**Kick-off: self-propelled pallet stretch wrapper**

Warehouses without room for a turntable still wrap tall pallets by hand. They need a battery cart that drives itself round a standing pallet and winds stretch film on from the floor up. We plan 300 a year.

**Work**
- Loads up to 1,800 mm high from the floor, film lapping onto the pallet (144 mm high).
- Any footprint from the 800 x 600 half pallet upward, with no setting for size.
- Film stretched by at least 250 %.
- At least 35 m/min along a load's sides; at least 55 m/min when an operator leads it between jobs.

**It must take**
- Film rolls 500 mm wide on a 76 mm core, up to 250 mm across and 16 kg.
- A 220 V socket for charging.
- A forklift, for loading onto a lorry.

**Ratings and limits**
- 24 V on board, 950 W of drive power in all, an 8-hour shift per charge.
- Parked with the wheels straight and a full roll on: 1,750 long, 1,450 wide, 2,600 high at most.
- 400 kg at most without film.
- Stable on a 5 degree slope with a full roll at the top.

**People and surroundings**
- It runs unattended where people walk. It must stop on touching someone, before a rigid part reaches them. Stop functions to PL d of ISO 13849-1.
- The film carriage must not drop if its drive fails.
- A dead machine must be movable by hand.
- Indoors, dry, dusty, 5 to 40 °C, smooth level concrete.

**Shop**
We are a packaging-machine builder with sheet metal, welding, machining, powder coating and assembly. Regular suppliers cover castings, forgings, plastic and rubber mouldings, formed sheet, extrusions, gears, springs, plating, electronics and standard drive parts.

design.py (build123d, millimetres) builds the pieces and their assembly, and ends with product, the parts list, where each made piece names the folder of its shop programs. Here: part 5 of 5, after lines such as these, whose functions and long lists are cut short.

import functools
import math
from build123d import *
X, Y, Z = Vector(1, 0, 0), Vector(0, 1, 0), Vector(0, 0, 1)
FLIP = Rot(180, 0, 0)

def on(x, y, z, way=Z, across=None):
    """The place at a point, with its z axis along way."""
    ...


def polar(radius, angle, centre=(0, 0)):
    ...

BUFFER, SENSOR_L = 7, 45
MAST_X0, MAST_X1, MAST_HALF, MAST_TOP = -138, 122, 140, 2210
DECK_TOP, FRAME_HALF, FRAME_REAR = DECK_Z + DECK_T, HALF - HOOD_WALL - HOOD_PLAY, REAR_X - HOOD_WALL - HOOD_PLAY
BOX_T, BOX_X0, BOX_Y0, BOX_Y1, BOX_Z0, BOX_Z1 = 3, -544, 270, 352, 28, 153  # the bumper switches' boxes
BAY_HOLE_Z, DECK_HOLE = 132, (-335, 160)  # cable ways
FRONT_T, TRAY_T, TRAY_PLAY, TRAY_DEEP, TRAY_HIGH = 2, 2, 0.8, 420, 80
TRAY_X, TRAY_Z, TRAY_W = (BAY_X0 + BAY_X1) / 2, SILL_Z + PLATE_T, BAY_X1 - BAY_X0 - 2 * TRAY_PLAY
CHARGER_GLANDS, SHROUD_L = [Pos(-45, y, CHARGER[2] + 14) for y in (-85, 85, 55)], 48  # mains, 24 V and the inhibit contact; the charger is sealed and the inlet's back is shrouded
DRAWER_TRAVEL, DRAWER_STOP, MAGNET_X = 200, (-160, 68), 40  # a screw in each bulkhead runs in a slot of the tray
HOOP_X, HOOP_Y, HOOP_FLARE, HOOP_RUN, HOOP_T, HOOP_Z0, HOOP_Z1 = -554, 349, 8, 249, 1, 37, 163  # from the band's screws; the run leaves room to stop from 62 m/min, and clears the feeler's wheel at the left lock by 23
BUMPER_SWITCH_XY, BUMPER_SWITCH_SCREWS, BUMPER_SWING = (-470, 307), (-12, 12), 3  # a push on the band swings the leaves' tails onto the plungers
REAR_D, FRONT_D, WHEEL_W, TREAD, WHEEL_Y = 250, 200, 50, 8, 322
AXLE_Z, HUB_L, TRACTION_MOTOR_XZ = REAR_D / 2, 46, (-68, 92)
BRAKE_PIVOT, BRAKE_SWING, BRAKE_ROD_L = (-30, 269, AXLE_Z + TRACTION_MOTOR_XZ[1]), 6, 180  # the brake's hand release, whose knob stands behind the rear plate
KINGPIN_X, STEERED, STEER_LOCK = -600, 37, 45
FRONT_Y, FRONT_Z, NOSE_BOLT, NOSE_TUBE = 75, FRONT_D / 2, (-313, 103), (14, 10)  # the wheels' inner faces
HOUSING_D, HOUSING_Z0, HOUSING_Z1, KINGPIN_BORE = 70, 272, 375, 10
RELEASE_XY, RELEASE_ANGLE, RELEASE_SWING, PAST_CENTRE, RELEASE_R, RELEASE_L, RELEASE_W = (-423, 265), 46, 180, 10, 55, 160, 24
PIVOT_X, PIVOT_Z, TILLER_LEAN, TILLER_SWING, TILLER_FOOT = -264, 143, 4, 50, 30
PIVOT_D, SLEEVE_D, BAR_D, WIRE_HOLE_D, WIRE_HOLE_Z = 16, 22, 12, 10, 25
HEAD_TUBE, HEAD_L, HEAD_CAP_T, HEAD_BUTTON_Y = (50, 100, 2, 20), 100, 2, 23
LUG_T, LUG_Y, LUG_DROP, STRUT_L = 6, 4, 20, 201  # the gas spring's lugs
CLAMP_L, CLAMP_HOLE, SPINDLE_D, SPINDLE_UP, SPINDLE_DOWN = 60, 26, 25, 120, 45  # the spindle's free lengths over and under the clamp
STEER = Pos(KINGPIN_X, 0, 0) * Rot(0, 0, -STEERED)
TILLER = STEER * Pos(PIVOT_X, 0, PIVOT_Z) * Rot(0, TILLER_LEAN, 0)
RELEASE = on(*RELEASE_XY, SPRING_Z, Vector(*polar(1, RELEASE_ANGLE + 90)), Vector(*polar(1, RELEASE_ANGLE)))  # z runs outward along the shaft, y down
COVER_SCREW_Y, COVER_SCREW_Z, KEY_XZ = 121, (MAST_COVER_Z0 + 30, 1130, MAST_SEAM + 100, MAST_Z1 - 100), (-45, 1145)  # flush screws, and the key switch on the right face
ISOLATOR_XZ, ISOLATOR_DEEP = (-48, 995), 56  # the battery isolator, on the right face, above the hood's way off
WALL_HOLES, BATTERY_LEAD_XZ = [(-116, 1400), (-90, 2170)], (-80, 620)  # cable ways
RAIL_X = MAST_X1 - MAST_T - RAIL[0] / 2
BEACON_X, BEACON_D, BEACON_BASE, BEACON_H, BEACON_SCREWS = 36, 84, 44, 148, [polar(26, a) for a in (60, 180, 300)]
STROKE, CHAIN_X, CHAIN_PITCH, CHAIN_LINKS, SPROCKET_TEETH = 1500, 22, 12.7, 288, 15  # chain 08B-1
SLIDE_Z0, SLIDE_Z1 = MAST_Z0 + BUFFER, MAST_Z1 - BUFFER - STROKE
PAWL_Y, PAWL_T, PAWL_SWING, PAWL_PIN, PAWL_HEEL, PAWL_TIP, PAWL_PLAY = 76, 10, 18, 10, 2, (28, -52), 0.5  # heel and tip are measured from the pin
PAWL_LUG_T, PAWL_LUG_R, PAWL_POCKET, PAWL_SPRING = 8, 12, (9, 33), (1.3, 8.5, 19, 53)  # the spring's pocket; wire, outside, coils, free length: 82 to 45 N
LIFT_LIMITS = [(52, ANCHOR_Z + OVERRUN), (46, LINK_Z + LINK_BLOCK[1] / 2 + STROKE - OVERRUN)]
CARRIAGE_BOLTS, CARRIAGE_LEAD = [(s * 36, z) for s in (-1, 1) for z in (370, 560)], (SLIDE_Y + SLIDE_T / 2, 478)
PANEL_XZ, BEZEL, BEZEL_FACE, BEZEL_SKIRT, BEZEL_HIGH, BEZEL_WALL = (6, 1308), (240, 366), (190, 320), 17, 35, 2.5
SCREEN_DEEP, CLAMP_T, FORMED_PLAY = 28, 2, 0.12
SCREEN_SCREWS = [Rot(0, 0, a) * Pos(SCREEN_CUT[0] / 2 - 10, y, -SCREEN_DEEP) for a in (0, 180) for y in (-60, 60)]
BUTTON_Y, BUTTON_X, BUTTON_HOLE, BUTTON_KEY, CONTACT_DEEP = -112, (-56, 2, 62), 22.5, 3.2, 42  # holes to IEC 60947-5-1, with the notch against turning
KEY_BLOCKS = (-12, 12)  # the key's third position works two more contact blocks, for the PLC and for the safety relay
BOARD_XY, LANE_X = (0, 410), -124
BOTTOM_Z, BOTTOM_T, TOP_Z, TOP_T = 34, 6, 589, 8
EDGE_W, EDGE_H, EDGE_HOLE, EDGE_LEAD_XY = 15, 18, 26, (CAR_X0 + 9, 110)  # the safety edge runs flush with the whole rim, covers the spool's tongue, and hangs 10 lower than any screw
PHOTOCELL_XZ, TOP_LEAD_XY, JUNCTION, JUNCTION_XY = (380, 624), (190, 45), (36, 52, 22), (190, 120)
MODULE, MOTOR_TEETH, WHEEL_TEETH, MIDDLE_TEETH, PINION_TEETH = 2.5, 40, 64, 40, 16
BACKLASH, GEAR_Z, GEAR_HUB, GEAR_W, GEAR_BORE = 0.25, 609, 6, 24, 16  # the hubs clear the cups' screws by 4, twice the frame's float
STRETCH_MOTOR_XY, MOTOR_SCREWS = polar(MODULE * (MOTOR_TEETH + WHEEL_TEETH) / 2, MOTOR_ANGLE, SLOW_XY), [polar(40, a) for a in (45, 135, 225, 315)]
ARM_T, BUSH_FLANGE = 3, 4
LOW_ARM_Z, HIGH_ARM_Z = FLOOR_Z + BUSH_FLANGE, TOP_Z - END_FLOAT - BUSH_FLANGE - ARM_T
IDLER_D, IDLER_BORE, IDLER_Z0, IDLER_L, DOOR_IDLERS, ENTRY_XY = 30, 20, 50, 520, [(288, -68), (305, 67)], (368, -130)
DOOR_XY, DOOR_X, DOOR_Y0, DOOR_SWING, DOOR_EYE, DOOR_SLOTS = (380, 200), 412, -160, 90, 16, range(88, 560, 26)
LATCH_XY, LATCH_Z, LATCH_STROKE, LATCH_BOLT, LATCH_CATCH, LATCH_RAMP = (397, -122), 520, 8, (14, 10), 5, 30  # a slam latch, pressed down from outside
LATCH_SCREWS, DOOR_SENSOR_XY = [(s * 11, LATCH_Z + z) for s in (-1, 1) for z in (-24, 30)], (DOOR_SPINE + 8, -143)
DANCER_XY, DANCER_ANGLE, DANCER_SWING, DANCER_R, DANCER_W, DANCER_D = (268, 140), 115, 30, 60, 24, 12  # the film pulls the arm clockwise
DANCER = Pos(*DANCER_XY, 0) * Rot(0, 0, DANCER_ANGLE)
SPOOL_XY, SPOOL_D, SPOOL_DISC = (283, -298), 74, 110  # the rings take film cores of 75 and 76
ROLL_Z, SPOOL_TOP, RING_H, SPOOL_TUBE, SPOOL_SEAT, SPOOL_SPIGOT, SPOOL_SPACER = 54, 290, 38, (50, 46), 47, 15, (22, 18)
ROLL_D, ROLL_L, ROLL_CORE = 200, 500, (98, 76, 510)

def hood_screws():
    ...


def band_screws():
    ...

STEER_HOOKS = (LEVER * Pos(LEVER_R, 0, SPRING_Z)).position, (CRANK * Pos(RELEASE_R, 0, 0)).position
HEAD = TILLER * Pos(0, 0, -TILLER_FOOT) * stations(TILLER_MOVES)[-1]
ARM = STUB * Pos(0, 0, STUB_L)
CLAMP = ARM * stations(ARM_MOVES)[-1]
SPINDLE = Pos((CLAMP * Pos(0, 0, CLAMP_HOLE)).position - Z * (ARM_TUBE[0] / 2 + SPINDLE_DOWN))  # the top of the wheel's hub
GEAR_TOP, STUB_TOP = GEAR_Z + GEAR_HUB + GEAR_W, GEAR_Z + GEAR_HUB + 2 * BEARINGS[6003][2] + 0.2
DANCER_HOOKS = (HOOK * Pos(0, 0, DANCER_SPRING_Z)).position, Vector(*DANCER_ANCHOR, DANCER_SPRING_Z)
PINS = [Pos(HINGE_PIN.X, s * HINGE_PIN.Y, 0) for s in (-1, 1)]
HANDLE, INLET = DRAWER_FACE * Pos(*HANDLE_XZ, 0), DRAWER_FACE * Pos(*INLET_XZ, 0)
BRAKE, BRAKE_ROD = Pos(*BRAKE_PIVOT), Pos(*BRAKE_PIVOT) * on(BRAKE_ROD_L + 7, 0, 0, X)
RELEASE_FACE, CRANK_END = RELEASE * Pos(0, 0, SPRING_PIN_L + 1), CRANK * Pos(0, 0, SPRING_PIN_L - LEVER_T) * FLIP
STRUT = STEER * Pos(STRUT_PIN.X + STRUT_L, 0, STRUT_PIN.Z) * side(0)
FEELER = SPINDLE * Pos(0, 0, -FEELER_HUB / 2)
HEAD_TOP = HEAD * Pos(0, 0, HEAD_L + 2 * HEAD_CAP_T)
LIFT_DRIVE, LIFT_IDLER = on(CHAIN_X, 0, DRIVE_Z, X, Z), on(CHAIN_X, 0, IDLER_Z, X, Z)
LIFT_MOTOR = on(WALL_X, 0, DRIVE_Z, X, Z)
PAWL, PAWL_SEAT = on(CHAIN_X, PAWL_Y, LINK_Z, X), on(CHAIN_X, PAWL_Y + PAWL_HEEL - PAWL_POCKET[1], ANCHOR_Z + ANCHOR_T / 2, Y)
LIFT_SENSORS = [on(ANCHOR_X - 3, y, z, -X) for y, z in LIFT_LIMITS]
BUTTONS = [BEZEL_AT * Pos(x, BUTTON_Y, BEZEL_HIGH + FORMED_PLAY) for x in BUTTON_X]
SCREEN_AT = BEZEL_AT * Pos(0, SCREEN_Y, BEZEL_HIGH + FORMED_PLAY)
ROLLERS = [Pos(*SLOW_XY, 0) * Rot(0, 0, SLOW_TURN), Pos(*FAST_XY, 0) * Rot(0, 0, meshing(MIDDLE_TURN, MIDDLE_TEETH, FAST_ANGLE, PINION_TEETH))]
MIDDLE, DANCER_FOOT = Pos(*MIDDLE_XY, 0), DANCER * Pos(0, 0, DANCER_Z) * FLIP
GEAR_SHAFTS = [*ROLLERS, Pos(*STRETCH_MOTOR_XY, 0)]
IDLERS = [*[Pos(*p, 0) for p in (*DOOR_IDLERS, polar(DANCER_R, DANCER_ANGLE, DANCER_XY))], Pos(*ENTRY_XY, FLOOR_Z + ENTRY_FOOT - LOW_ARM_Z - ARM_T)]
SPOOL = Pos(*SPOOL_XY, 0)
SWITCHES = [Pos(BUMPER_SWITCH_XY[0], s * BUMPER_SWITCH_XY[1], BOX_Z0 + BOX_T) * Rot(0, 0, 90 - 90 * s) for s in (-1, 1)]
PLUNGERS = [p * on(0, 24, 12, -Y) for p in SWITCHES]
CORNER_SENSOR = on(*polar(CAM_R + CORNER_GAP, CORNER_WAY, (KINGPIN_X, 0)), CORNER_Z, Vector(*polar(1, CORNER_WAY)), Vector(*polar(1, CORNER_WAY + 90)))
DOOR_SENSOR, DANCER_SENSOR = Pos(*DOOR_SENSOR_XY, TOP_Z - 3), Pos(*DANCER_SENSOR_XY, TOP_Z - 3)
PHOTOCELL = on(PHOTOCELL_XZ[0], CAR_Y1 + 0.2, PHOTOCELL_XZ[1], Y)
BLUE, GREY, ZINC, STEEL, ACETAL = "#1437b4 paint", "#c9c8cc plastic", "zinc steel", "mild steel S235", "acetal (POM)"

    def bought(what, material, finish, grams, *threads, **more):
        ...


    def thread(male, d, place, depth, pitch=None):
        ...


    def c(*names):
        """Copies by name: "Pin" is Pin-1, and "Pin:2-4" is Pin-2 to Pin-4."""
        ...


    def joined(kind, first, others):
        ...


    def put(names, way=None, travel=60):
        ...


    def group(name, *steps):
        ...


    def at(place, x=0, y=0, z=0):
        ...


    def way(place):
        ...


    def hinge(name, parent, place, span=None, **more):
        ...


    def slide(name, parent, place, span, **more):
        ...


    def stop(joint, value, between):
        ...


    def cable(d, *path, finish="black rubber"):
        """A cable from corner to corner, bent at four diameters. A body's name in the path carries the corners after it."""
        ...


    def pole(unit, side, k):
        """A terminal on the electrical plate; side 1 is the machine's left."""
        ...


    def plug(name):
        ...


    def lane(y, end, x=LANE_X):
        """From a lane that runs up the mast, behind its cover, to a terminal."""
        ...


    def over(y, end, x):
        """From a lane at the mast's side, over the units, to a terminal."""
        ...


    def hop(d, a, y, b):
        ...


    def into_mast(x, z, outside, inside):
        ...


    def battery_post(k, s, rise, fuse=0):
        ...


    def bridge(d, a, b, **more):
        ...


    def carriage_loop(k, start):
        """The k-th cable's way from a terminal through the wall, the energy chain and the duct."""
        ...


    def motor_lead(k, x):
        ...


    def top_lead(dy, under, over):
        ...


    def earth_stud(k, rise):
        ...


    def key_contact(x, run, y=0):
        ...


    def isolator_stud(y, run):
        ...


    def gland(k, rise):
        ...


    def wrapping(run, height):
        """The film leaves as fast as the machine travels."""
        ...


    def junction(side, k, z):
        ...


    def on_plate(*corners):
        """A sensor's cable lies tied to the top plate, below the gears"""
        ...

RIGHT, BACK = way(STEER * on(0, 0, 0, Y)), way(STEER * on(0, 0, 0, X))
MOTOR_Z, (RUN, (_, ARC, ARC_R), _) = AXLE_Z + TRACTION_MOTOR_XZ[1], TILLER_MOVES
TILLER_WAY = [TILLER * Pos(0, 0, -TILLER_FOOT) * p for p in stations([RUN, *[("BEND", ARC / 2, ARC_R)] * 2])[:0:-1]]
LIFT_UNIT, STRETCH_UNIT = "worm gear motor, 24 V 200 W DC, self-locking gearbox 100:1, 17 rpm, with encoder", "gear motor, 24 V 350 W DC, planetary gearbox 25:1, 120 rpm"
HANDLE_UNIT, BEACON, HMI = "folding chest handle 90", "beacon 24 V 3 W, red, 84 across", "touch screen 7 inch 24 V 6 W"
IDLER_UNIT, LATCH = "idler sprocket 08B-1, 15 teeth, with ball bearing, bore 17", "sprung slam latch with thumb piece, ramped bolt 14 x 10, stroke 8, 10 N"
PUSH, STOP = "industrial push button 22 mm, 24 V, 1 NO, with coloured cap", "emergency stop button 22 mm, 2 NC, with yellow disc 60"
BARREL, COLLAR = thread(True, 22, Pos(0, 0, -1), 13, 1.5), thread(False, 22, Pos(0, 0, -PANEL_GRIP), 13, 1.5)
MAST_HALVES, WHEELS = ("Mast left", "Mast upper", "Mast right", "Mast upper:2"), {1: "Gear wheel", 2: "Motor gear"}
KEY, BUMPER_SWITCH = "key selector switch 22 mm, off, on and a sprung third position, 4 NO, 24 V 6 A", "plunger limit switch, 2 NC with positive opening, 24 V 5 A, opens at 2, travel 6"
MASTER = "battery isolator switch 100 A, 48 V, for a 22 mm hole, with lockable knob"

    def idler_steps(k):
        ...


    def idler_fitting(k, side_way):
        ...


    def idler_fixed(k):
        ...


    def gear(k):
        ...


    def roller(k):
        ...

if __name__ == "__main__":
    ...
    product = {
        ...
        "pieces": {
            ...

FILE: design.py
            "Lift chain": bought(f"roller chain 08B-1, simplex, {CHAIN_LINKS} pitches", "steel", "grey steel", 2560),
            "Link plate": bought("K2 attachment plate of a connecting link for 08B-1", "steel", "grey steel", 7),
            "Energy chain": bought("energy chain 30 x 20, 24 x 14 inside, bend radius 75, 1060 long, with its fixed end bracket", "pa6, glass-filled", "black plastic", 330),
            "Energy chain end": bought("moving end bracket for an energy chain 30 x 20", "pa6, glass-filled", "black plastic", 8),
            "Plate spacer": bought("spacer sleeve 8 x 4.3 x 10", "aluminium", "aluminium", 1),
            "Entry spacer": bought("spacer sleeve 12 x 5.3 x 8", "aluminium", "aluminium", 2),
            "Stop sleeve": bought("spacer sleeve 13 x 8.4 x 5", "steel", ZINC, 3),
            "Anchor sleeve": bought("spacer sleeve 12 x 6.4 x 8", "steel", ZINC, 5),
            "Main breaker": bought("DC circuit breaker 63 A, 2 poles, with surface-mount clips", "pa6", "white plastic", 240),
            "Charge breaker": bought("DC circuit breaker 16 A, 2 poles, with surface-mount clips", "pa6", "white plastic", 240),
            "Control breaker": bought("DC circuit breaker 6 A, 2 poles, with surface-mount clips", "pa6", "white plastic", 240),
            "Motor fuses": bought("fuse holder, 3 ways and a minus bar, with 32 V fuses of 30 A, 15 A and 25 A", "pa6", "grey plastic", 120),
            "Contactor": bought("DC contactor 80 A, with mirror contact, coil 24 V 5 W", "pa6", "black plastic", 450),
            "DC drive": bought("reversing DC motor drive 24 V, 30 A, 60 A peak, settable ramp and current limit, speed limit with a release input, 0 to 10 V input", "aluminium", "aluminium", 480),
            "PLC": bought("PLC 24 V 8 W, 16 inputs with encoder counter, 12 outputs, analogue module 4 in 3 out", "PC-ABS", "dark grey plastic", 520),
            "Safety relay": bought("configurable safety relay 24 V 4 W, PL d, 8 two-channel inputs, monitored reset and feedback, 4 safe outputs 2 A", "PC-ABS", "yellow plastic", 240),
            "Edge relay": bought("safety edge relay 24 V 2 W, for 8.2 kohm edges, 2 safe contacts, 15 ms", "PC-ABS", "yellow plastic", 150),
            "Terminal block": bought("terminal block 8 ways, 24 V 6 A", "pa6", "grey plastic", 40),
            "Mast grommet": bought("cable grommet for a 40 hole in 2.5 sheet", "rubber", "black rubber", 5),
            "Deck grommet": bought("cable grommet for a 25 hole in 8 plate", "rubber", "black rubber", 3),
            "Top grommet": bought("cable grommet for an 18 hole in 8 plate", "rubber", "black rubber", 2),
            "Tiller grommet": bought("cable grommet for a 10 hole in 2 sheet", "rubber", "black rubber", 0.5),
            "Wall grommet": bought("cable grommet for a 22 hole in 4 sheet", "rubber", "black rubber", 2),
            "Bay grommet": bought("cable grommet for a 22 hole in 3 sheet", "rubber", "black rubber", 2),
            "Carriage grommet": bought("cable grommet for a 32 hole in 3 sheet", "rubber", "black rubber", 3),
            "Hood bush": bought("flanged rubber bush 8 x 5, bore 4", "rubber", "#c9c8cc rubber", 0.5),
            "Touch screen": bought(HMI, "PC-ABS", "#3c3c44 plastic", 520, *[thread(False, 4, p * FLIP, 10) for p in SCREEN_SCREWS]),
            "Screen glass": bought(HMI, "glass", "#b9bed6 plastic", 35),
            "Button body": bought(PUSH, "pa66", "chrome", 14, BARREL),
            "Button contacts": bought(PUSH, "pa66", "grey plastic", 22, COLLAR),
            "Reset button": bought(PUSH, "pc", "#1e78d2 plastic", 1),
            "Start button": bought(PUSH, "pc", "#10b080 plastic", 1),
            "Stop button body": bought(STOP, "pa6", "#f2d414 plastic", 16, BARREL),
            "Stop contacts": bought(STOP, "pa6", "grey plastic", 28, COLLAR),
            "Stop button": bought(STOP, "pa6", "#ee3030 plastic", 14),
            "Key switch body": bought(KEY, "zinc", "chrome", 30, BARREL),
            "Key switch contacts": bought(KEY, "pa66", "grey plastic", 44, COLLAR),
            "Switch key": bought(KEY, "brass", "nickel", 12),
            "Isolator body": bought(MASTER, "pa6", "#f2d414 plastic", 25, BARREL),
            "Isolator contacts": bought(MASTER, "pa6", "black plastic", 160, COLLAR),
            "Isolator knob": bought(MASTER, "pa6", "#ee3030 plastic", 20),
            "Stretch motor": bought(STRETCH_UNIT, "aluminium", "black paint", 6200, *[thread(False, 6, Pos(x, y, 0), 14) for x, y in MOTOR_SCREWS]),
            "Stretch shaft": bought(STRETCH_UNIT, "steel", "steel", 220, thread(False, 6, Pos(0, 0, GEAR_TOP - 0.5), 15)),
            "Latch body": bought(LATCH, "zinc", "black paint", 190, *[thread(False, 4, on(DOOR_X - ARM_T - LATCH_XY[0], y, z, X), 10) for y, z in LATCH_SCREWS]),
            "Latch bolt": bought(LATCH, "pa6, glass-filled", "black plastic", 22),
            "Film core": bought("stretch film roll 500 wide on a 76 core", "card", "#d9a877 card", 1000, prop=True),
            "Film": bought("stretch film roll 500 wide on a 76 core", "LDPE", "#f3f0ec plastic", 10900, prop=True),
        },
        "bodies": {
            "chassis": c("Deck"),
            **{name: c(", ".join(f"{piece}:{k}" for piece in ("Half shaft", "Wheel key", "Rear wheel centre", "Rear tread", "Wheel washer", "Wheel screw"))) for k, name in ((1, "left wheel"), (2, "right wheel"))},
            "steering": c("Fork cheek, Feeler cheek, Fork step, Fork crown, Fork bar:1-2, Strut lug, Front axle, Kingpin, Kingpin inner ring:1-2, Kingpin spacer, Kingpin shim, Steering lever, Kingpin nut, Spring pin",
                          "Front wheel bearing:1-2, Axle washer:1-2, Axle screw:1-2, Nose bolt, Nose spacer, Nose nut, Tiller buffer, Pivot pin, Pivot circlip:1-2, Strut screw",
                          "Feeler flange, Feeler screw:1-3, Feeler stub, Feeler arm, Spindle clamp, Star knob"),
            "left front wheel": c("Front wheel centre, Front tread"),
            "right front wheel": c("Front wheel centre:2, Front tread:2"),
            "tiller": c("Tiller tube, Tiller plug, Tiller grommet, Pivot sleeve, Head floor, Head tube, Head cap, Tiller button:1-2, Grip loop:1-2, Strut lug:2, Strut screw:2"),
            "strut": c("Gas spring tube"),
            "strut rod": c("Gas spring rod"),
            "spring release": c("Release shaft, Release lever, Release stud, Release knob, Damper rotor, Release crank, Spring pin:2, End washer:7, End screw:7"),
            "brake release": c("Brake yoke, Brake rod, Brake knob"),
            "feeler height": c("Feeler spindle, Spindle grip, Feeler bearing, Axle washer:3, Axle screw:3"),
            "feeler wheel": c("Feeler rim, Feeler tyre"),
            "drawer": c("Drawer front, Drawer tray, Handle plate, Handle screw:1-4, Drawer nut:1-6, Charging inlet, Inlet screw:1-2, Inlet cap, Inlet shroud, Charger, Charger stud:1-2, Earth stud, Earth nut"),
            **{f"{hand} bumper": c(f"Hinge leaf:{k}, Hinge knuckle:{k}, Band screw:{2 * k - 1}-{2 * k}") for k, hand in ((1, "left"), (2, "right"))},
            **{f"{hand} plunger": c(f"Switch plunger:{k}") for k, hand in ((1, "left"), (2, "right"))},
            "drawer handle": c("Handle bail"),
            "lift sprocket": c("Lift shaft, Sprocket key, Drive sprocket, End washer, End screw"),
            "top sprocket": c("Idler sprocket"),
            "lift": c("Slide cheek, Cable cheek, Cable duct, Energy chain end, Carrier screw:3-4, Slide plate, Chain anchor, Pawl lug, Pawl eye, Pawl screw, Pawl spring, Slider:1-4, Slider shim:1-4, Slider screw:1-8",
                      "Bottom plate, Safety edge, Carriage back, Top boss:1-3, Hinge pillar, Carriage screw:1-4, Top plate, Top grommet, Pillar screw:1-4, Stop nut:1-4",
                      "Carriage stop:1-4, Stop sleeve:1-4, Carriage cover, Cover screw:1-4, Bearing cup:1-4, Cup screw:1-12, Roller outer ring:1-4, Roller inner ring:5-8, Stretch motor, Stretch motor screw:1-4, Door spacer:1-2",
                      "Dancer bush:1-2, Dancer anchor, Anchor sleeve, Hook nut:2, Dancer spring, Spool pin, Spool bolt, Drag felt, Axle washer:4-5, Axle screw:4-5, Door switch, Dancer sensor, Photocell, Sensor nut:4-7",
                      "Spool spacer, Terminal block, Unit screw:25-26, Carriage grommet, Slider washer:1-8, Gear stub, End washer:6, End screw:6",
                      "Roller guard, Roller guard screw:1-4, Entry spacer:1-2, Entry screw:1-2") + idler_fixed(4),
            "pawl": c("Pawl, Link block, Link plate:1-2, Link screw:1-4"),
            "stretch drive": c("Stretch shaft, Gear key:3, End washer:5, End screw:5") + gear(2),
            "slow roller": roller(1) + gear(1),
            "middle gear": c("Middle gear, Roller outer ring:7-8"),
            "fast roller": roller(2) + c("Pinion"),
            "door": c("Door, Door tube, Latch body, Latch screw:1-4, Idler screw:1-4") + idler_fixed(1) + idler_fixed(2),
            "door latch": c("Latch bolt"),
            "dancer": c("Dancer arm:1-2, Dancer shaft, End washer:8, End screw:8, Dancer hook, Hook nut, Idler screw:5-6") + idler_fixed(3),
            **{f"idler {k}": c(f"Idler tube:{k}, Idler outer ring:{2 * k - 1}-{2 * k}") for k in (1, 2, 3, 4)},
            "spool": c("Spool base, Spool tube, Spool nose, Roller outer ring:5-6, Film core, Film"),
        },
        "joins": [  # welds are MIG fillets, TIG on the small pieces
            *joined("weld", "Deck", "Side plate:1-2, Rear plate, Axle hanger:1-2, Front pocket, Rear pocket, Nose band, Kingpin housing, Release bracket, Sensor bracket, Steering stop:1-2, Battery pan"), *joined("weld", "Release bracket", "Release bush"),
            *joined("weld", "Bulkhead", "Front pocket, Bay floor, Switch box:1-2, Bay cover, Drawer runner"), *joined("weld", "Bulkhead:2", "Rear pocket, Bay floor, Side plate:1-2, Axle hanger:1-2, Bay cover, Drawer runner:2"),
            *joined("weld", "Front pocket", "Corner post:1-2, Pocket stud"), *joined("weld", "Switch box", "Corner post, Leaf stop"), *joined("weld", "Switch box:2", "Corner post:2, Leaf stop:2"),
            *joined("weld", "Bay floor", "Screw block:9-10"), *joined("glue", "Screw block:9", "Drawer magnet"), *joined("glue", "Screw block:10", "Drawer magnet:2"),
            *joined("glue", "Battery", "Battery strip"), *joined("glue", "Battery:2", "Battery strip:2"), *joined("weld", "Drawer front", "Drawer tray"), *joined("press", "Charging inlet", "Inlet cap"),
            *joined("press", "Drawer tray", "Charger stud:1-2, Earth stud"), *joined("press", "Bay floor", "Earth stud:2"), *joined("press", "Electrical plate", "Unit nut:1-24, Standoff:1-4"),
            *[join for k, half in enumerate(MAST_HALVES, 1) for join in joined("press", half, f"Mast nut:{2 * k - 1}-{2 * k}")],
            *[join for k, shaft in enumerate(("Lift shaft", "Idler stub", "Upper journal", "Upper journal:2", "Stretch shaft", "Gear stub", "Release shaft", "Dancer shaft"), 1) for join in joined("glue", shaft, f"End screw:{k}")],  # thread locker
            *joined("glue", "Half shaft", "Wheel screw"), *joined("glue", "Half shaft:2", "Wheel screw:2"),  # thread locker
            *joined("weld", "Hinge leaf", "Hinge knuckle"), *joined("weld", "Hinge leaf:2", "Hinge knuckle:2"), *joined("clamp", "Bumper band", "Bumper trim:1-2"),
            *joined("weld", "Fork cheek", "Fork step, Fork crown, Fork bar:1-2, Front axle"), *joined("weld", "Feeler cheek", "Fork step, Fork crown, Fork bar:1-2, Front axle"),
            *joined("weld", "Fork crown", "Kingpin"), *joined("weld", "Fork bar:2", "Strut lug"), *joined("glue", "Fork step", "Tiller buffer"),
            *joined("weld", "Steering lever", "Spring pin"), *joined("weld", "Release crank", "Spring pin:2"), *joined("weld", "Release shaft", "Release lever"),
            *joined("weld", "Tiller tube", "Tiller plug, Pivot sleeve, Strut lug:2, Head floor, Grip loop:1-2"), *joined("weld", "Tiller plug", "Strut lug:2"), *joined("weld", "Head tube", "Head floor, Head cap, Grip loop:1-2"),
            *joined("clamp", "Head cap", "Tiller button:1-2"),
            *joined("weld", "Feeler stub", "Feeler flange, Feeler arm"), *joined("weld", "Feeler arm", "Spindle clamp"),
            *joined("weld", "Mast foot", "Mast left, Mast right, Mast wall, Rail:1-2, Screw block:5-6"), *joined("weld", "Mast left", "Mast upper, Mast wall, Rail, Screw block:1-2"), *joined("weld", "Mast right", "Mast upper:2, Mast wall, Rail:2"),
            *joined("weld", "Mast upper", "Top frame, Mast wall, Rail, Screw block:3-4"), *joined("weld", "Mast upper:2", "Top frame, Mast wall, Rail:2"),
            *joined("glue", "Mast foot", "Lift buffer:1-2"), *joined("glue", "Mast cap", "Lift buffer:3-4"), *joined("weld", "Mast cap", "Screw block:7-8"), *joined("weld", "Tensioner", "Idler stub"),
            *joined("weld", "Slide plate", "Slide cheek, Cable cheek"), *joined("weld", "Chain anchor", "Slide cheek, Cable cheek, Pawl lug, Pawl eye"), *joined("weld", "Cable cheek", "Cable duct"), *joined("weld", "Mast wall", "Carrier lug"),
            *joined("weld", "Pawl", "Link block"), *joined("glue", "Pawl lug", "Pawl screw"), *joined("weld", "Catch rack", "Mast right, Mast upper:2"),  # thread locker on the screw; the rack is stitched on, 30 in every 100
            *joined("glue", "Touch screen", "Screen glass"), *joined("press", "Isolator body", "Isolator knob"), *joined("press", "Kingpin housing", "Kingpin outer ring:1-2"),
            *[join for k in (1, 2, 3, 4) for join in joined("press", f"Bearing cup:{k}", f"Roller outer ring:{k}")], *[join for k in (1, 2) for join in joined("press", f"Lower journal:{k}", f"Roller inner ring:{k}")],
            *[join for k in (1, 2, 3, 4) for join in joined("press", f"Idler tube:{k}", f"Idler outer ring:{2 * k - 1}-{2 * k}")], *joined("press", "Spool base", "Roller outer ring:5"), *joined("press", "Spool nose", "Roller outer ring:6"),
            *joined("weld", "Bottom plate", "Carriage back, Hinge pillar"), *joined("weld", "Carriage back", "Top boss:1-3"), *joined("glue", "Bottom plate", "Drag felt, Safety edge"),
            *[join for k in (1, 2) for join in joined("press", f"Roller core:{k}", f"Upper journal:{k}, Lower journal:{k}") + joined("glue", f"Roller core:{k}", f"Roller sleeve:{k}")],
            *joined("press", "Middle gear", "Roller outer ring:7-8"), *joined("press", "Bottom plate", "Dancer bush"), *joined("press", "Top plate", "Dancer bush:2"), *joined("weld", "Door", "Door tube"),
            *joined("weld", "Dancer shaft", "Dancer arm:1-2"), *joined("press", "Spool tube", "Spool base, Spool nose"), *joined("rests", "Film core", "Spool base"),
            *joined("glue", "Hood", "Shoulder"), *joined("glue", "Shoulder", "Lid tape"), *joined("rests", "Lid", "Lid tape"),
        ],
        "joints": [
            *[hinge(name, "chassis", on(0, s * WHEEL_Y, AXLE_Z, -Y)) for s, name in ((-1, "left wheel"), (1, "right wheel"))],
            hinge("steering", "chassis", on(KINGPIN_X, 0, HOUSING_Z0, -Z), [-STEER_LOCK - STEERED, STEER_LOCK - STEERED], holds_by="load"),  # the pallet holds it against the spring; standing, the tyres' grip does
            *[hinge(name, "steering", STEER * on(0, s * FRONT_Y, FRONT_Z, -Y)) for s, name in ((-1, "left front wheel"), (1, "right front wheel"))],
            hinge("tiller", "steering", TILLER * on(0, 0, 0, -Y), [0, TILLER_SWING], holds_by="hand"),
            hinge("strut", "steering", STRUT, [-15, 5]),
            slide("strut rod", "strut", STRUT * on(-STRUT_L, 0, 0, X), [-4, 56]),
            hinge("spring release", "chassis", RELEASE_FACE * FLIP, [0, RELEASE_SWING]),  # past centre, the spring holds it on either stop
            hinge("brake release", "chassis", BRAKE * FLIP, [0, BRAKE_SWING], holds_by=c("Transaxle, Brake yoke")),  # the brake's springs push it back
            slide("feeler height", "steering", SPINDLE, [-SPINDLE_UP, SPINDLE_DOWN], holds_by=c("Star knob, Feeler spindle")),
            hinge("feeler wheel", "feeler height", FEELER),
            slide("drawer", "chassis", on(TRAY_X, -FRAME_HALF, TRAY_Z, -Y), [0, DRAWER_TRAVEL], holds_by=c("Drawer magnet, Drawer tray")),
            hinge("drawer handle", "drawer", HANDLE * on(0, 1, 7, -X), [0, 90], holds_by="hand"),
            *[hinge(f"{hand} bumper", "chassis", p * Pos(0, 0, BOX_Z0) * turn, [0, BUMPER_SWING], flexes="Bumper band-1") for hand, p, turn in zip(("left", "right"), PINS, (Location(), FLIP))],
            *[slide(f"{hand} plunger", "chassis", p, [0, 6]) for hand, p in zip(("left", "right"), PLUNGERS)],
            hinge("lift sprocket", "chassis", LIFT_DRIVE, holds_by=c("Lift motor, Lift shaft")),  # the worm locks itself
            hinge("top sprocket", "chassis", LIFT_IDLER),
            slide("lift", "chassis", Pos(RAIL_X, 0, SLIDE_Z0), [0, STROKE]),
            hinge("pawl", "lift", PAWL, [0, PAWL_SWING], holds_by="load"),  # the chain's pull, 380 N at the least, holds it back against the spring's 55 there
            hinge("stretch drive", "lift", GEAR_SHAFTS[2] * Pos(0, 0, TOP_Z)),
            *[hinge(name, "lift", p * Pos(0, 0, TOP_Z)) for p, name in zip(ROLLERS, ("slow roller", "fast roller"))],
            hinge("middle gear", "lift", MIDDLE * Pos(0, 0, GEAR_Z + GEAR_HUB)),
            hinge("door", "lift", Pos(*DOOR_XY, LOW_ARM_Z), [0, DOOR_SWING], after={"door latch": LATCH_STROKE}),
            slide("door latch", "door", Pos(*LATCH_XY, HIGH_ARM_Z) * FLIP, [0, LATCH_STROKE], holds_by=c("Latch body, Latch bolt")),
            hinge("dancer", "lift", DANCER * Pos(0, 0, LOW_ARM_Z) * FLIP, [0, DANCER_SWING]),
            *[hinge(f"idler {k + 1}", parent, IDLERS[k] * Pos(0, 0, IDLER_Z0)) for k, parent in enumerate(("door", "door", "dancer", "lift"))],
            hinge("spool", "lift", SPOOL * Pos(0, 0, ROLL_Z), holds_by=c("Drag felt, Spool base")),
        ],
        "stops": [
            stop("steering", STEER_LOCK - STEERED, "Fork cheek, Steering stop"), stop("steering", -STEER_LOCK - STEERED, "Feeler cheek, Steering stop:2"),
            stop("spring release", 0, "Release crank, Stop screw"), stop("spring release", RELEASE_SWING, "Release crank, Stop screw:2"),
            stop("left bumper", BUMPER_SWING, "Hinge leaf, Leaf stop"), stop("right bumper", BUMPER_SWING, "Hinge leaf:2, Leaf stop:2"),
            stop("tiller", 0, "Tiller tube, Tiller buffer"), stop("tiller", TILLER_SWING, "Tiller tube, Fork bar"),
            stop("feeler height", -SPINDLE_UP, "Spindle grip, Spindle clamp"), stop("feeler height", SPINDLE_DOWN, "Feeler bearing, Spindle clamp"),
            stop("drawer", 0, "Drawer front, Bulkhead"), stop("drawer", DRAWER_TRAVEL, "Drawer tray, Drawer stop"), stop("lift", 0, "Slide cheek, Lift buffer"), stop("lift", STROKE, "Slide cheek, Lift buffer:3"),
            stop("pawl", 0, "Pawl, Chain anchor"), stop("pawl", PAWL_SWING, "Link block, Chain anchor"),
            stop("door", 0, "Door, Carriage stop"), stop("door", DOOR_SWING, "Door, Carriage stop:2"),
            stop("dancer", 0, "Dancer arm:2, Carriage stop:3"), stop("dancer", DANCER_SWING, "Dancer arm:2, Carriage stop:4"),
        ],
        "followers": [{"joint": f"{hand} plunger", "between": c(f"Switch plunger:{k}, Hinge leaf:{k}"), "toward": -1} for k, hand in ((1, "left"), (2, "right"))],
        "loops": [{"between": ["tiller", "strut rod"], "at": at(STRUT, -STRUT_L), "axis": list(RIGHT)}],
        "couples": [
            {"follows": "lift sprocket", "drive": "lift", "ratio": 360 / (SPROCKET_TEETH * CHAIN_PITCH), "between": c("Drive sprocket, Link plate"), "belt": "Lift chain-1"},  # the sprocket drives, and the lift follows it on the chain
            {"follows": "top sprocket", "drive": "lift sprocket", "between": c("Idler sprocket, Drive sprocket"), "belt": "Lift chain-1"},
            {"follows": "slow roller", "drive": "stretch drive", "ratio": -MOTOR_TEETH / WHEEL_TEETH, "between": c("Gear wheel, Motor gear")},
            {"follows": "middle gear", "drive": "slow roller", "ratio": -WHEEL_TEETH / MIDDLE_TEETH, "between": c("Middle gear, Gear wheel")},
            {"follows": "fast roller", "drive": "middle gear", "ratio": -MIDDLE_TEETH / PINION_TEETH, "between": c("Pinion, Middle gear")},
        ],
        "springs": [
            {"copy": "Steering spring-1", "from": ["steering", list(STEER_HOOKS[0])], "to": ["spring release", list(STEER_HOOKS[1])]},
            {"copy": "Dancer spring-1", "from": ["dancer", list(DANCER_HOOKS[0])], "to": ["lift", list(DANCER_HOOKS[1])]},
            {"copy": "Pawl spring-1", "from": ["lift", at(PAWL_SEAT)], "to": ["pawl", at(PAWL_SEAT, z=PAWL_POCKET[1])]},
        ],
        "drives": [  # the differential shares the traction motor's 40 N m between the rear wheels; the drive's current limit holds the peak to 30 each, under the 40 that would lift the front wheels
            *[{"joint": name, "by": c(f"Transaxle, Half shaft:{k}"), "rated": 20, "peak": 30, "speed": 474, "brake": True} for k, name in ((1, "left wheel"), (2, "right wheel"))],
            {"joint": "lift", "by": c("Lift motor, Lift shaft"), "rated": 1300, "peak": 2600, "speed": 54},
            {"joint": "stretch drive", "by": c("Stretch motor, Stretch shaft"), "rated": 20, "peak": 40, "speed": 720},
        ],
        "tools": [{"on": "Spool pin-1", "at": [*SPOOL_XY, ROLL_Z + ROLL_L / 2], "payload_kg": 16}],
        "carries": [{"on": c("Spool base"), "newtons": 160}],
        "rolls": {"along": [-1, 0, 0], "wheels": [["left wheel", "Rear tread-1"], ["right wheel", "Rear tread-2"]]},  # the front wheels roll too, the way they are steered

        # Rails. Battery 24 V: two 12 V 100 Ah in series, through the 80 A fuse on the plus post, the isolator and the 63 A main breaker, in 16 mm2.
        #   The charger (220 V in, 12 A out; 2.5 mm2) feeds through the 16 A breaker onto the battery's side of the isolator, in 6 mm2: it charges with the isolator locked off, and nothing else is live then.
        #   Mains 220 V, 2 A: from the shrouded inlet to the sealed charger, all in the drawer; its earth goes to a stud on the tray and on to one on the chassis.
        #   Drive 24 V, 63 A, in 16 mm2: plus through two 80 A contactors in series to the motors' fuses, minus from the main breaker's second pole to their minus bar.
        #   Control 24 V, 4 A: behind the 6 A breaker, the key switch and the board's fuse, in 1 mm2, for the PLC, safety relays, screen, sensors, brake, coils and beacon.
        # Traction motor 400 W (21 A, limit 32 A, fuse 30 A, 6 mm2), lift motor 200 W (11 A, limit 22 A, fuse 15 A, 2.5 mm2), stretch motor 350 W (18 A, limit 36 A, fuse 25 A, 4 mm2): one drive each, commanded 0 to 10 V by the PLC.
        # Safety relay, two channels each: stop button, both bumper switches, door switch, and the edge relay of the safety edge. It latches off until Reset is pressed and both contactors' mirror contacts have closed.
        #   Its safe outputs feed each contactor's coil (0.2 A) and the brake (0.8 A) through the board, whose 30 V suppressors let them drop within 30 ms. The PLC works the brake's and the beacon's (0.13 A) switches on the board.
        #   Held in its sprung third position, the key closes the relay's sixth input, which mutes bumper and edge, and an input of the PLC. After Reset, Start then only raises the carriage,
        #   and the tiller's reverse button only creeps back, each while it is held. Stop button and door are never muted. With no power, the knob at the rear frees the brake.
        # The brake gives 64 N m a wheel, and the tyres 2.5 m/s2. The traction drive's own limit is 40 m/min, from which the machine stops in 135 of the 321 between band and fork; no setting of the cycle passes it.
        #   From 15 degrees of steering the PLC slows it further, to 25 m/min at the lock (105 of 164 at 37 degrees). Only the tiller's forward button, while it is held, releases the full 62 m/min (285 of 321).
        #   As the fork turns, the PLC lowers that evenly to 25 at the right lock, and as fast to the left, to 54 at 10 degrees; past those, near the end of the corner sensor's range, it gives 25 at once.
        # PLC inputs: start, tiller buttons, key, lift encoder, both lift limits, charger's inhibit contact, the safety relay's state; analogue: dancer, corner sensor and a third of the battery's voltage, from the board.
        #   It counts a corner each time the steering falls 3 degrees (0.5 V) from a peak; the least swing, round a 600 square load, is 8.
        #   The screen shows the charge. Under 23.4 V at rest the PLC gives the low-battery alarm and starts no cycle; under 21 V for 5 s it stops the drives.
        # The screen is on the PLC's serial port. Lugs, ties and the drawer's 250 of spare lead are not drawn, and a cable of several cores ends on the first of its terminals
        "cables": [
            cable(8, *battery_post(0, -1, 40), *battery_post(1, -1, 40)[::-1], finish="red rubber"),  # battery link
            cable(8, *battery_post(1, 1, 58, 20), *into_mast(-9, -4, 180, 100), (ISOLATOR_XZ[0], 30, 770), *isolator_stud(-12, 54)[::-1], finish="red rubber"),
            cable(8, *isolator_stud(12, 50), (LANE_X, 50, ISOLATOR_XZ[1] + 12), *lane(67, pole("main", -1, 0)), finish="red rubber"),
            cable(8, *battery_post(0, 1, 52), *into_mast(0, -10, 192, 100), (LANE_X, 84, 900), *lane(84, pole("main", -1, 1))),
            cable(7, "drawer", *[INLET * Pos(0, 0, -FRONT_T - SHROUD_L - z) for z in (8, 50)], *gland(0, 60)[::-1]),  # mains, 3 x 1 mm2
            cable(4, "drawer", *[INLET * Pos(-13, 0, -FRONT_T - SHROUD_L - z) for z in (0, 25)], *earth_stud(0, 200)[::-1], finish="green rubber"),  # earth, 2.5 mm2
            cable(4, "drawer", *earth_stud(0, 92), "chassis", *earth_stud(1, 95)[::-1], finish="green rubber"),
            cable(8, "drawer", *gland(1, 120), "chassis", (-330, 90, 234), (-330, 90, 125), (DECK_HOLE[0] + 5, DECK_HOLE[1], 125), (DECK_HOLE[0] + 5, DECK_HOLE[1], 570),
                  *into_mast(9, -4, 204, 100), (LANE_X, -12, 900), *lane(-12, pole("charge", 1, 0))),  # charge, 2 x 2.5 mm2
            cable(5, *lane(12, pole("charge", -1, 0))[::-1], (LANE_X, 12, 965), (-72, 36, 965), isolator_stud(-12, 0)[0], finish="red rubber"),  # its plus, to the battery's stud of the isolator
            bridge(5, pole("charge", -1, 3), pole("main", -1, 1)),  # its minus, to the battery's lead
            cable(4, "drawer", *gland(2, 134), "chassis", (-318, 102, 248), (-318, 102, 140), (DECK_HOLE[0], DECK_HOLE[1] + 7, 140), (DECK_HOLE[0], DECK_HOLE[1] + 7, 580),
                  *into_mast(0, 1, 216, 110), (-112, 112, 900), *over(112, pole("PLC", -1, 7), -112)),  # charger's inhibit contact
            bridge(5, pole("main", 1, 4), pole("control", -1, 5)),
            bridge(8, pole("main", 1, 5), pole("contactor 1", -1, 0), finish="red rubber"),  # drive rail, plus
            bridge(8, pole("contactor 1", 1, 0), pole("contactor 2", 1, 0), finish="red rubber"), bridge(8, pole("contactor 2", -1, 2), pole("fuses", -1, 2), finish="red rubber"),
            cable(8, *lane(43, pole("main", 1, 1), -104)[::-1], *lane(-50, pole("fuses", -1, 0), -104)),  # its minus, to the fuse holder's minus bar
            hop(9, pole("fuses", 1, 5), -74, pole("traction", 1, 2)), hop(7, pole("fuses", 1, 4), -83, pole("lift", 1, 0)), hop(8, pole("fuses", 1, 3), -92, pole("stretch", 1, 0)),
            cable(9, *lane(96, pole("traction", -1, 0))[::-1], (LANE_X, 96, 480), (-90, 96, 400), (-90, 96, 295), (40, 190, 295), (40, 190, MOTOR_Z), (TRACTION_MOTOR_XZ[0] + 65, 190, MOTOR_Z)),  # traction motor
            cable(5, *lane(106, plug("brake"))[::-1], (LANE_X, 106, 480), (-90, 108, 400), (-90, 108, 308), (20, 235, 308), (20, 235, MOTOR_Z), (TRACTION_MOTOR_XZ[0] + 44, 235, MOTOR_Z)),  # brake
            cable(8, *lane(59, pole("lift", -1, 0), -108)[::-1], (-108, 57, 860), (-124, 20, 780), LIFT_MOTOR * Pos(300, 0, -90), LIFT_MOTOR * Pos(240, 0, -90)),  # lift motor
            cable(4, *[LIFT_MOTOR * Pos(x, 0, -44) for x in (288, 320)], (-70, -96, 900), (-90, -96, 1000), *lane(-96, pole("PLC", 1, 3), -90)),  # its encoder
            cable(6, *motor_lead(1, 8)), cable(6, *motor_lead(2, -4)),  # stretch motor, a core each
            cable(6, *carriage_loop(0, pole("edge", 1, 0)), (TOP_LEAD_XY[0], CARRIAGE_LEAD[0], CARRIAGE_LEAD[1] + 8), *top_lead(-2, 550, 638), *junction(-1, 0, 638)[::-1]),  # carriage sensors, 8 cores
            cable(4, "lift", (*EDGE_LEAD_XY, BOTTOM_Z), (*EDGE_LEAD_XY, 555), *top_lead(4, 570, 630), *junction(1, 0, 630)[::-1]),  # safety edge
            cable(4, "lift", *junction(1, 1, 630), (214, 80, 630), *on_plate((212, 25), (260, -30), (275, -115), (320, -143)), *[DOOR_SENSOR * Pos(x, 0, SENSOR_L + z) for x, z in ((-32, 16), (0, 16), (0, 0))]),  # door switch
            cable(4, "lift", *junction(1, 3, 630), (212, 176, 630), *on_plate((245, 200), (315, 195)), *[PHOTOCELL * Pos(0, 0, 12 - SENSOR_L - z) for z in (30, 0)]),
            cable(4, "lift", *junction(-1, 3, 647), *[DANCER_SENSOR * Pos(0, 0, SENSOR_L + z) for z in (16, 0)]),
            hop(4, pole("traction", -1, 5), 86, pole("PLC", -1, 0)), hop(4, pole("lift", -1, 5), 80, pole("PLC", -1, 1)), hop(4, pole("stretch", -1, 5), 62, pole("PLC", -1, 2)),  # commands
            cable(5, *lane(-67, pole("control", 1, 2), -108)[::-1], (-108, -67, KEY_XZ[1]), *key_contact(5, 100)[::-1]),  # control supply
            cable(5, *key_contact(-5, 34), (-80, 70, KEY_XZ[1] + 8), (-100, 92, 1190), (-60, 92, 1280), *lane(92, plug("supply"), -60)),
            cable(5, *key_contact(5, 22, KEY_BLOCKS[1]), (-86, 90, KEY_XZ[1] + KEY_BLOCKS[1]), (-86, 110, 1220), *over(110, pole("safety", -1, 0), -86)),  # key to the safety relay, two channels
            cable(4, *key_contact(5, 22, KEY_BLOCKS[0]), (-112, 76, KEY_XZ[1] + KEY_BLOCKS[0]), (-112, -70, KEY_XZ[1] + KEY_BLOCKS[0]), (-116, -70, 1220), *lane(-70, pole("PLC", 1, 0), -116)),  # key to the PLC
            bridge(4, pole("safety", 1, 4), pole("PLC", 1, 7)),  # the safety relay's state
            hop(4, pole("PLC", -1, 3), 70, pole("traction", -1, 4)),  # the tiller's forward button, on to the traction drive's speed release
            cable(4, *lane(-20, plug("coil 1"), -112)[::-1], *lane(30, pole("contactor 1", 1, 5), -112)), cable(4, *lane(-40, plug("coil 2"), -112)[::-1], *lane(-30, pole("contactor 2", 1, 5), -112)),
            bridge(3, pole("contactor 1", 1, 3), pole("contactor 2", -1, 4)), hop(4, pole("contactor 2", -1, 5), 14, pole("safety", 1, 0)),  # mirror contacts
            hop(6, pole("safety", 1, 5), -10, plug("safety")), bridge(4, pole("edge", -1, 3), pole("safety", 1, 3)), hop(6, pole("PLC", 1, 6), -59, pole("edge", 1, 3)), cable(6, *lane(-78, pole("PLC", 1, 5), -106)[::-1], (-106, -78, 1990), (LANE_X, 20, 1990), *lane(20, plug("link"))),
            cable(5, SWITCHES[0] * Pos(0, 0, 28), *[(x, s * (BUMPER_SWITCH_XY[1] - 3 * (s > 0)), BAY_HOLE_Z - 2) for x, s in ((BUMPER_SWITCH_XY[0], -1), (-368, -1), (-368, 1), (BUMPER_SWITCH_XY[0] + 3, 1))], SWITCHES[1] * Pos(3, -3, 28)),
            cable(5, SWITCHES[1] * Pos(-2, 1, 28), *[(x, BUMPER_SWITCH_XY[1] + 1, BAY_HOLE_Z + 3) for x in (BUMPER_SWITCH_XY[0] - 2, -345)], (DECK_HOLE[0] - 5, DECK_HOLE[1], 250), (DECK_HOLE[0] - 5, DECK_HOLE[1], 590),
                  *into_mast(-8, 7, 162, 120), (-112, 120, 900), *over(120, pole("safety", -1, 2), -112)),  # bumper switches
            cable(5, "tiller", HEAD_TOP * Pos(0, HEAD_BUTTON_Y, -34), HEAD_TOP * Pos(0, HEAD_BUTTON_Y, -55), HEAD * Pos(0, 0, 10), *TILLER_WAY, TILLER * Pos(0, 0, WIRE_HOLE_Z), TILLER * Pos(40, 0, WIRE_HOLE_Z),
                  "steering", STEER * Pos(-190, 0, 145), STEER * Pos(-130, 0, 185), STEER * Pos(0, 0, 185), "chassis", (KINGPIN_X, 0, 490), (-560, 130, 490), (-280, 130, 490),
                  *into_mast(0, 10, 172, 120), (-104, 120, 900), *over(120, pole("PLC", -1, 3), -104)),  # tiller buttons
            cable(3, "tiller", *[HEAD_TOP * Pos(x, s * HEAD_BUTTON_Y, z) for x, s, z in ((6, -1, -34), (6, -1, -52), (6, 1, -52), (6, 1, -34))]),
            cable(4, *[CORNER_SENSOR * Pos(0, 0, SENSOR_L + z) for z in (0, 26)], (-700, -70, 350), (-700, 70, 350), (-620, 130, 360), (-300, 130, 360), *into_mast(8, 7, 182, 120), (-96, 120, 900), *over(120, pole("PLC", -1, 4), -96)),
            cable(4, *[LIFT_SENSORS[0] * Pos(0, 0, SENSOR_L + z) for z in (0, 20)], (-50, 130, 720), (-60, 130, 780), (-88, 130, 830), (-88, 120, 950), *over(120, pole("PLC", -1, 5), -88)),
            cable(4, LIFT_SENSORS[1] * Pos(0, 0, SENSOR_L), (LANE_X, *LIFT_LIMITS[1]), *lane(59, pole("PLC", -1, 6))),
            cable(4, (BEACON_X, 0, MAST_TOP), (BEACON_X, 0, 2188), (BEACON_X, WALL_HOLES[1][0], WALL_HOLES[1][1]), (LANE_X, *WALL_HOLES[1]), *lane(WALL_HOLES[1][0], plug("beacon"))),
            cable(5, SCREEN_AT * Pos(-55, 0, -SCREEN_DEEP), SCREEN_AT * Pos(-55, 0, -62), (-108, -104, 1350), *lane(-104, pole("PLC", 1, 1), -108)),  # screen
            cable(4, *[BUTTONS[1] * Pos(5, 0, -CONTACT_DEEP - z) for z in (0, 12)], (-40, -124, PANEL_XZ[1] + BUTTON_Y - 14), (-100, -103, PANEL_XZ[1] + BUTTON_Y - 14), *lane(-103, pole("PLC", 1, 2), -100)),  # start
            cable(4, *[BUTTONS[0] * Pos(-5, 0, -CONTACT_DEEP - z) for z in (0, 18)], (-96, -128, 1260), *over(-128, pole("safety", 1, 1), -96)),  # reset
            cable(4, BUTTONS[2] * Pos(0, 10, -CONTACT_DEEP + 4), BUTTONS[2] * Pos(0, 24, -CONTACT_DEEP + 4), (20, -128, PANEL_XZ[1] + BUTTON_Y + 22), (-84, -128, PANEL_XZ[1] + BUTTON_Y + 22), *over(-128, pole("safety", 1, 2), -84)),  # stop button
        ],
        "order": [
            group("chassis", put("Deck"), put("Kingpin housing", Z, 120), put("Release bracket, Sensor bracket", Z), put("Release bush", way(RELEASE)), put("Steering stop:1-2", -Z, 100), put("Battery pan", Z), put("Front pocket, Rear pocket", -Z), put("Pocket stud", -Y), put("Nose band", -Z),
                  put("Bulkhead:1-2", -Z), put("Drawer runner:1-2", -Z, 100), put("Axle hanger:1-2", -Z, 240), put("Side plate:1-2", -Z, 310), put("Rear plate", -Z, 260), put("Corner post:1-2", -Z), put("Switch box:1-2", -X, 200), put("Leaf stop", Y, 80), put("Leaf stop:2", -Y, 80),
                  group("bay floor", put("Bay floor"), put("Screw block:9-10", Z), put("Earth stud:2", -Z)), put("@bay floor", -Z), put("Bay cover", Y)),
            put("@chassis"), put("Drawer magnet:1-2", -Y, 450), put("Earth nut:2", Z, 20), put("Bay grommet:1-2", X, 8), put("Deck grommet", Z, 20),
            put("Transaxle, Half shaft:1-2, Brake yoke", -Z, 300), put("Axle shim:1-4", -Z), put("Axle bolt:1-2, Hanger screw, Post screw", -Y, 100), put("Axle bolt:3-4, Hanger screw:2, Post screw:2", Y, 100), put("Brake rod", X, 180), put("Brake knob", X), put("Wheel key:1-2", X, 20),
            *[put(f"{piece}:{k}" + (f", Rear tread:{k}" if "centre" in piece else ""), Y * s, 70) for k, s in ((1, -1), (2, 1)) for piece in ("Rear wheel centre", "Wheel washer", "Wheel screw")],
            put("Kingpin outer ring, Kingpin inner ring", -Z),
            group("fork", put("Fork crown"), put("Kingpin", Z), put("Fork cheek", -RIGHT), put("Fork step", RIGHT, 80), put("Fork bar:1-2", RIGHT, 80), put("Strut lug", -Z), put("Feeler cheek", RIGHT),
                  put("Front axle", RIGHT, 200), put("Tiller buffer", -BACK, 120), put("Nose spacer", -BACK), put("Nose bolt", -RIGHT, 100), put("Nose nut", RIGHT),
                  group("feeler", put("Feeler flange"), put("Feeler stub", RIGHT), put("Feeler arm", way(ARM)), put("Spindle clamp", way(CLAMP)), put("Feeler spindle", -Z, 220), put("Star knob", way(CLAMP)), put("Spindle grip", Z),
                        put("Feeler bearing, Feeler rim, Feeler tyre", -Z, 100), put("Axle washer:3", -Z), put("Axle screw:3", -Z)),
                  put("@feeler", way(ARM), 200), put("Feeler screw:1-3", RIGHT, 30)),
            put("@fork", -Z, 200), put("Kingpin spacer", Z, 140), put("Kingpin outer ring:2, Kingpin inner ring:2", Z), put("Kingpin shim", Z),
            group("steering lever", put("Steering lever"), put("Spring pin", Z)), put("@steering lever", Z), put("Kingpin nut", Z), put("Corner sensor", way(CORNER_SENSOR)), put("Sensor nut", way(CORNER_SENSOR)), put("Stop screw:1-2", -way(RELEASE)),
            put("Damper spacer:1-2", way(RELEASE)), put("Damper case, Damper rotor", way(RELEASE)), put("Damper screw:1-2", way(RELEASE)),
            group("mast", *[group(f"half {k}", put(half), put(f"Mast nut:{2 * k - 1}-{2 * k}", X, 20)) for k, half in enumerate(MAST_HALVES, 1)],
                  put("Mast foot"), put("@half 1", Z), put("@half 2", Z), put("Rail", Y), group("wall", put("Mast wall"), put("Carrier lug", X)), put("@wall", Y), put("Rail:2", Y),
                  group("right side", put("@half 3"), put("@half 4", Z), put("Catch rack", -Y)), put("@right side", Y, 100),
                  put("Top frame", Z), put("Screw block:1-4", -Y), put("Screw block:5-6", X), put("Lift buffer:1-2", X, 80), put("Mast grommet", Y, 20), put("Wall grommet:1-2", -X, 20),
                  put("Lift motor, Lift shaft", -X, 200), put("Lift motor screw:1-4", X, 160), put("Sprocket key", Z, 20), put("Drive sprocket", X, 160), put("End washer", X, 160), put("End screw", X, 160),
                  put("Proximity switch:1-2", -X, 160), put("Sensor nut:2-3", -X, 160),
                  group("slide", put("Slide plate"), put("Slide cheek", -X), put("Chain anchor", Y), put("Pawl lug, Pawl eye", Y), put("Cable cheek", Y), put("Cable duct", X), put("Energy chain end", -Y), put("Carrier screw:3-4", -Y),
                        group("pawl", put("Pawl"), put("Link block", -Y), put("Link plate:1-2", -Y), put("Link screw:1-4", -Y)), put("Pawl spring", Y), put("@pawl", Z, 80), put("Pawl screw", -X),
                        put("Slider shim:1-2", -Y), put("Slider shim:3-4", Y), put("Slider:1-2", -Y), put("Slider:3-4", Y),
                        put("Slider washer:1-4", -Y), put("Slider screw:1-4", -Y), put("Slider washer:5-8", Y), put("Slider screw:5-8", Y)),
                  put("@slide", Z, 1900), group("tensioner", put("Tensioner"), put("Idler stub", X), put("Idler sprocket, Idler sprocket bearing", X), put("End washer:2", X), put("End screw:2", X)),
                  put("@tensioner", X, 160), put("Tensioner screw:1-2", X, 160), put("Tensioner nut:1-2", -X, 160), put("Chain adjuster:1-2", Z), {**put("Lift chain"), "in_place": "threaded"},
                  {**put("Energy chain"), "in_place": "threaded"}, put("Carrier screw:1-2", Y, 20), put("Chain guard", Z, 1900),
                  group("cap", put("Mast cap"), put("Screw block:7-8", -Z), put("Beacon base, Beacon lens", Z), put("Beacon screw:1-3", -Z), put("Lift buffer:3-4", -Z)), put("@cap", Z), put("Cap screw:1-4", Z), put("Guard screw:1-4", X),
                  put("Key switch body, Switch key", Y), put("Isolator body, Isolator knob", Y), put("Key switch contacts, Isolator contacts", -Y, 40),
                  group("electrics", put("Electrical plate"), put("Unit nut:1-24, Standoff:1-4", X), put("Main breaker, Charge breaker, Control breaker, Contactor:1-2, Motor fuses, DC drive:1-3, PLC, Safety relay, Edge relay", -X, 100),
                        put("Unit screw:1-24", -X, 100), put("Interface board", -X), put("Board screw:1-4", -X)),
                  put("Plate spacer:1-8", -X, 160), put("@electrics", -X, 160), put("Plate screw:1-8", -X, 160), put("Mast cover", -X), put("Mast cover screw:1-8", -X)),
            put("@mast", Z), put("Mast screw:1-4", Z, 30), put("Battery rod:1-2", Z, 30), *[step for k in (1, 2) for step in (group(f"battery {k}", put(f"Battery:{k}"), put(f"Battery strip:{k}", -Z)), put(f"@battery {k}", Z, 260))],
            put("Battery bar", Z), put("Battery nut:1-2", Z), put("Battery fuse", Z),
            group("hood", put("Hood"), put("Shoulder", Z), put("Lid tape", Z)), {"put": ["@hood"], "path": [[0, 0, 280], [-320, 0, 0]]}, *[put(f"Hood {piece}:{k}", way(p)) for k, p in enumerate(hood_screws(), 1) for piece in ("bush", "screw")],
            group("release lever", put("Release shaft"), put("Release lever", way(RELEASE)), put("Release stud", way(RELEASE)), put("Release knob", way(RELEASE))), put("@release lever", way(RELEASE), 150), group("release crank", put("Release crank"), put("Spring pin:2", -way(RELEASE))),
            *[{"put": copies, "path": [list(way(RELEASE) * -150), list(Z * 400)]} for copies in (["@release crank"], c("End washer:7"), c("End screw:7"))], put("Steering spring", Z),
            {"put": c("Lid"), "path": [[0, 0, 40], [-320, 0, 0]]},
            group("panel", put("Bezel"), put("Touch screen, Screen glass", -Y), put("Screen clamp:1-4", Y), put("Screen screw:1-4", Y), put("Button body, Reset button", -Y), put("Button body:2, Start button", -Y), put("Stop button body, Stop button", -Y),
                  put("Button contacts:1-2, Stop contacts", Y)),
            put("@panel", -Y), put("Bezel screw:1-2", -Z), put("Bezel screw:3-4", Z),
            group("tiller", put("Tiller tube"), put("Pivot sleeve", RIGHT, 80), put("Tiller plug", -way(TILLER)), put("Strut lug:2", -Z), put("Head floor", way(HEAD)), put("Head tube", way(HEAD)), put("Head cap", way(HEAD)),
                  put("Grip loop", -RIGHT), put("Grip loop:2", RIGHT), put("Tiller grommet", way(TILLER * on(0, 0, 0, X)), 20), put("Tiller button:1-2", way(HEAD))),
            put("@tiller", Z, 150), put("Pivot pin", -RIGHT, 100), put("Pivot circlip", -RIGHT, 20), put("Pivot circlip:2", RIGHT, 20),
            put("Gas spring tube, Gas spring rod", -Z), put("Strut screw:1-2", -RIGHT),
            *[put(names, RIGHT * s, 70) for k, s in ((1, -1), (2, 1)) for names in (f"Front wheel bearing:{k}, Front wheel centre:{k}, Front tread:{k}", f"Axle washer:{k}", f"Axle screw:{k}")],
            put("Bumper switch, Switch plunger", -X, 120), put("Bumper switch:2, Switch plunger:2", -X, 120), put("Switch screw:1-4", -Z),
            *[step for k, s in ((1, -1), (2, 1)) for step in (group(f"bumper hinge {k}", put(f"Hinge leaf:{k}"), put(f"Hinge knuckle:{k}", Y * -s), put(f"Hinge sleeve:{k}", Z, 130)), put(f"@bumper hinge {k}", Vector(*polar(1, 180 - s * HOOP_FLARE)), 130))],
            put("Hinge bolt:1-2", -Z, 160), put("Hinge nut:1-2", Z, 40),
            group("bumper", put("Bumper band"), put("Bumper trim", Z), put("Bumper trim:2", -Z)), put("@bumper", -Z, 200), put("Band screw:1-2", way(band_screws()[0])), put("Band screw:3-4", way(band_screws()[2])),
            group("drawer", put("Drawer tray"), put("Charger stud:1-2, Earth stud", -Z), put("Drawer front", -Y), put("Charger", Z, 100), put("Drawer nut:5-6, Earth nut", Z, 100),
                  put("Handle plate, Handle bail", -Y), put("Charging inlet", -Y), put("Inlet shroud", Y), put("Handle screw:1-4, Inlet screw:1-2", -Y), put("Drawer nut:1-4", Y, 30), put("Inlet cap", -Y)),
            put("@drawer", -Y, 450), put("Drawer stop", -X, 20), put("Drawer stop:2", X, 20),
            group("carriage frame", put("Bottom plate"), put("Carriage back", Z), put("Top boss:1-3", Z), put("Hinge pillar", Z, 600), put("Carriage grommet", X, 20), put("Drag felt", Z), put("Spool pin", Z), put("Spool bolt", -Z), put("Safety edge", -Z),
                  *[group(f"cup {k}", put(f"Bearing cup:{k}"), put(f"Roller outer ring:{k}, Roller inner ring:{k}", Z)) for k in (1, 2)], put("@cup 1", -Z), put("@cup 2", -Z), put("Cup screw:1-6", -Z)),
            put("@carriage frame", X, 100), put("Carriage screw:1-4", X, 100), put("Dancer bush, Door spacer, Roller guard, Entry spacer", Z, 600), put("Roller guard screw:1-2", Z),
            *[step for k in (1, 2) for step in (group(f"roller {k}", put(f"Roller core:{k}"), put(f"Upper journal:{k}", Z), put(f"Lower journal:{k}", -Z), put(f"Roller sleeve:{k}", Z, 620), put(f"Wave spring:{k}", Z)), put(f"@roller {k}", Z, 600))],
            group("dancer", put("Dancer shaft"), put("Dancer arm", -Z), put("Dancer arm:2", Z), put("Hook nut", -Z), put("Dancer hook", -Z), idler_steps(3), *idler_fitting(3, Y)), put("@dancer", Z, 600), put("End washer:8", -Z, 30), put("End screw:8", -Z, 30),
            idler_steps(4), put("@idler 4", Z, 600), put("Entry screw", -Z, 30), put("Entry spacer:2", Z),
            group("door", put("Door"), put("Door tube", -X), put("Latch body, Latch bolt", -X), put("Latch screw:1-4", X), idler_steps(1), *idler_fitting(1, -X), idler_steps(2), *idler_fitting(2, -X)),
            {"put": ["@door"], "turn": {"at": [*DOOR_XY, 0], "axis": list(Z), "angle": DOOR_SWING}, "from": list(Z), "travel": 600}, put("Door spacer:2", Z),
            group("top plate", put("Top plate"), put("Stop sleeve:1-4, Anchor sleeve, Dancer bush:2", -Z), put("Hook nut:2", -Z), put("Carriage stop:1-4, Dancer anchor", -Z), put("Stop nut:1-4, Top grommet, Gear stub", Z), put("Axle washer:5", -Z), put("Axle screw:5", -Z),
                  put("Stretch motor, Stretch shaft", -Z, 100), put("Stretch motor screw:1-4, Door switch, Dancer sensor", Z), put("Sensor nut:4-5, Terminal block", Z), put("Unit screw:25-26", Z)),
            put("@top plate", Z, 340), put("Pillar screw:1-4, Entry screw:2", Z), {"put": c("Roller guard screw:3-4"), "path": [[0, 0, -30], [-40, 0, 0], [0, 300, 0]]}, put("Dancer spring", -Z, 40),
            *[step for k in (3, 4) for step in (group(f"cup {k}", put(f"Bearing cup:{k}"), put(f"Roller outer ring:{k}, Roller inner ring:{k}", -Z)), put(f"@cup {k}", Z))], put("Cup screw:7-12", Z),
            *[group(f"gear {k}", put(f"Gear hub:{k}"), put(WHEELS[k], Z), put(f"Hub screw:{4 * k - 3}-{4 * k}", Z)) for k in (1, 2)],
            group("middle gear", put("Middle gear"), *[put(f"Roller outer ring:{k}, Roller inner ring:{k}", -Z) for k in (8, 7)]), *[put(f"Gear key:{k}", p.x_axis.direction, 10) for k, p in enumerate(GEAR_SHAFTS, 1)],
            put("@gear 1", Z), put("@gear 2", Z), put("@middle gear", Z), put("Pinion", Z), put("End washer:3-6", Z), put("End screw:3-6", Z),
            group("cover", put("Carriage cover"), group("photocell", put("Photocell"), put("Sensor nut:6", -Y)), put("@photocell", -Y), put("Sensor nut:7", Y)), put("@cover", Z, 80), put("Cover screw:1-2", -Y), put("Cover screw:3-4", Y),
            group("spool", put("Spool tube"), put("Spool base", -Z), put("Spool nose", Z), put("Roller outer ring:5, Roller inner ring:5", -Z), put("Spool spacer", Z, 250), put("Roller outer ring:6, Roller inner ring:6", Z)),
            put("@spool", Z, 270), put("Axle washer:4", Z), put("Axle screw:4", Z), put("Film core, Film", Z, 270),
        ],
        "show": [
            {"move": {"steering": -STEERED, "tiller": 40}, "seconds": 0.9},
            {"move": {"tiller": 0, "dancer": 20}, "seconds": 0.6},
            {"move": wrapping(500, STROKE), "seconds": 2.2, "light": True},
            {"move": wrapping(1000, 0), "seconds": 2},
            {"move": {"steering": 0, "dancer": 0}, "seconds": 0.6},
        ],
        "spec": {"grams": 325000, "volts": 24, "watts": 950, "run_hours": 8},
    }
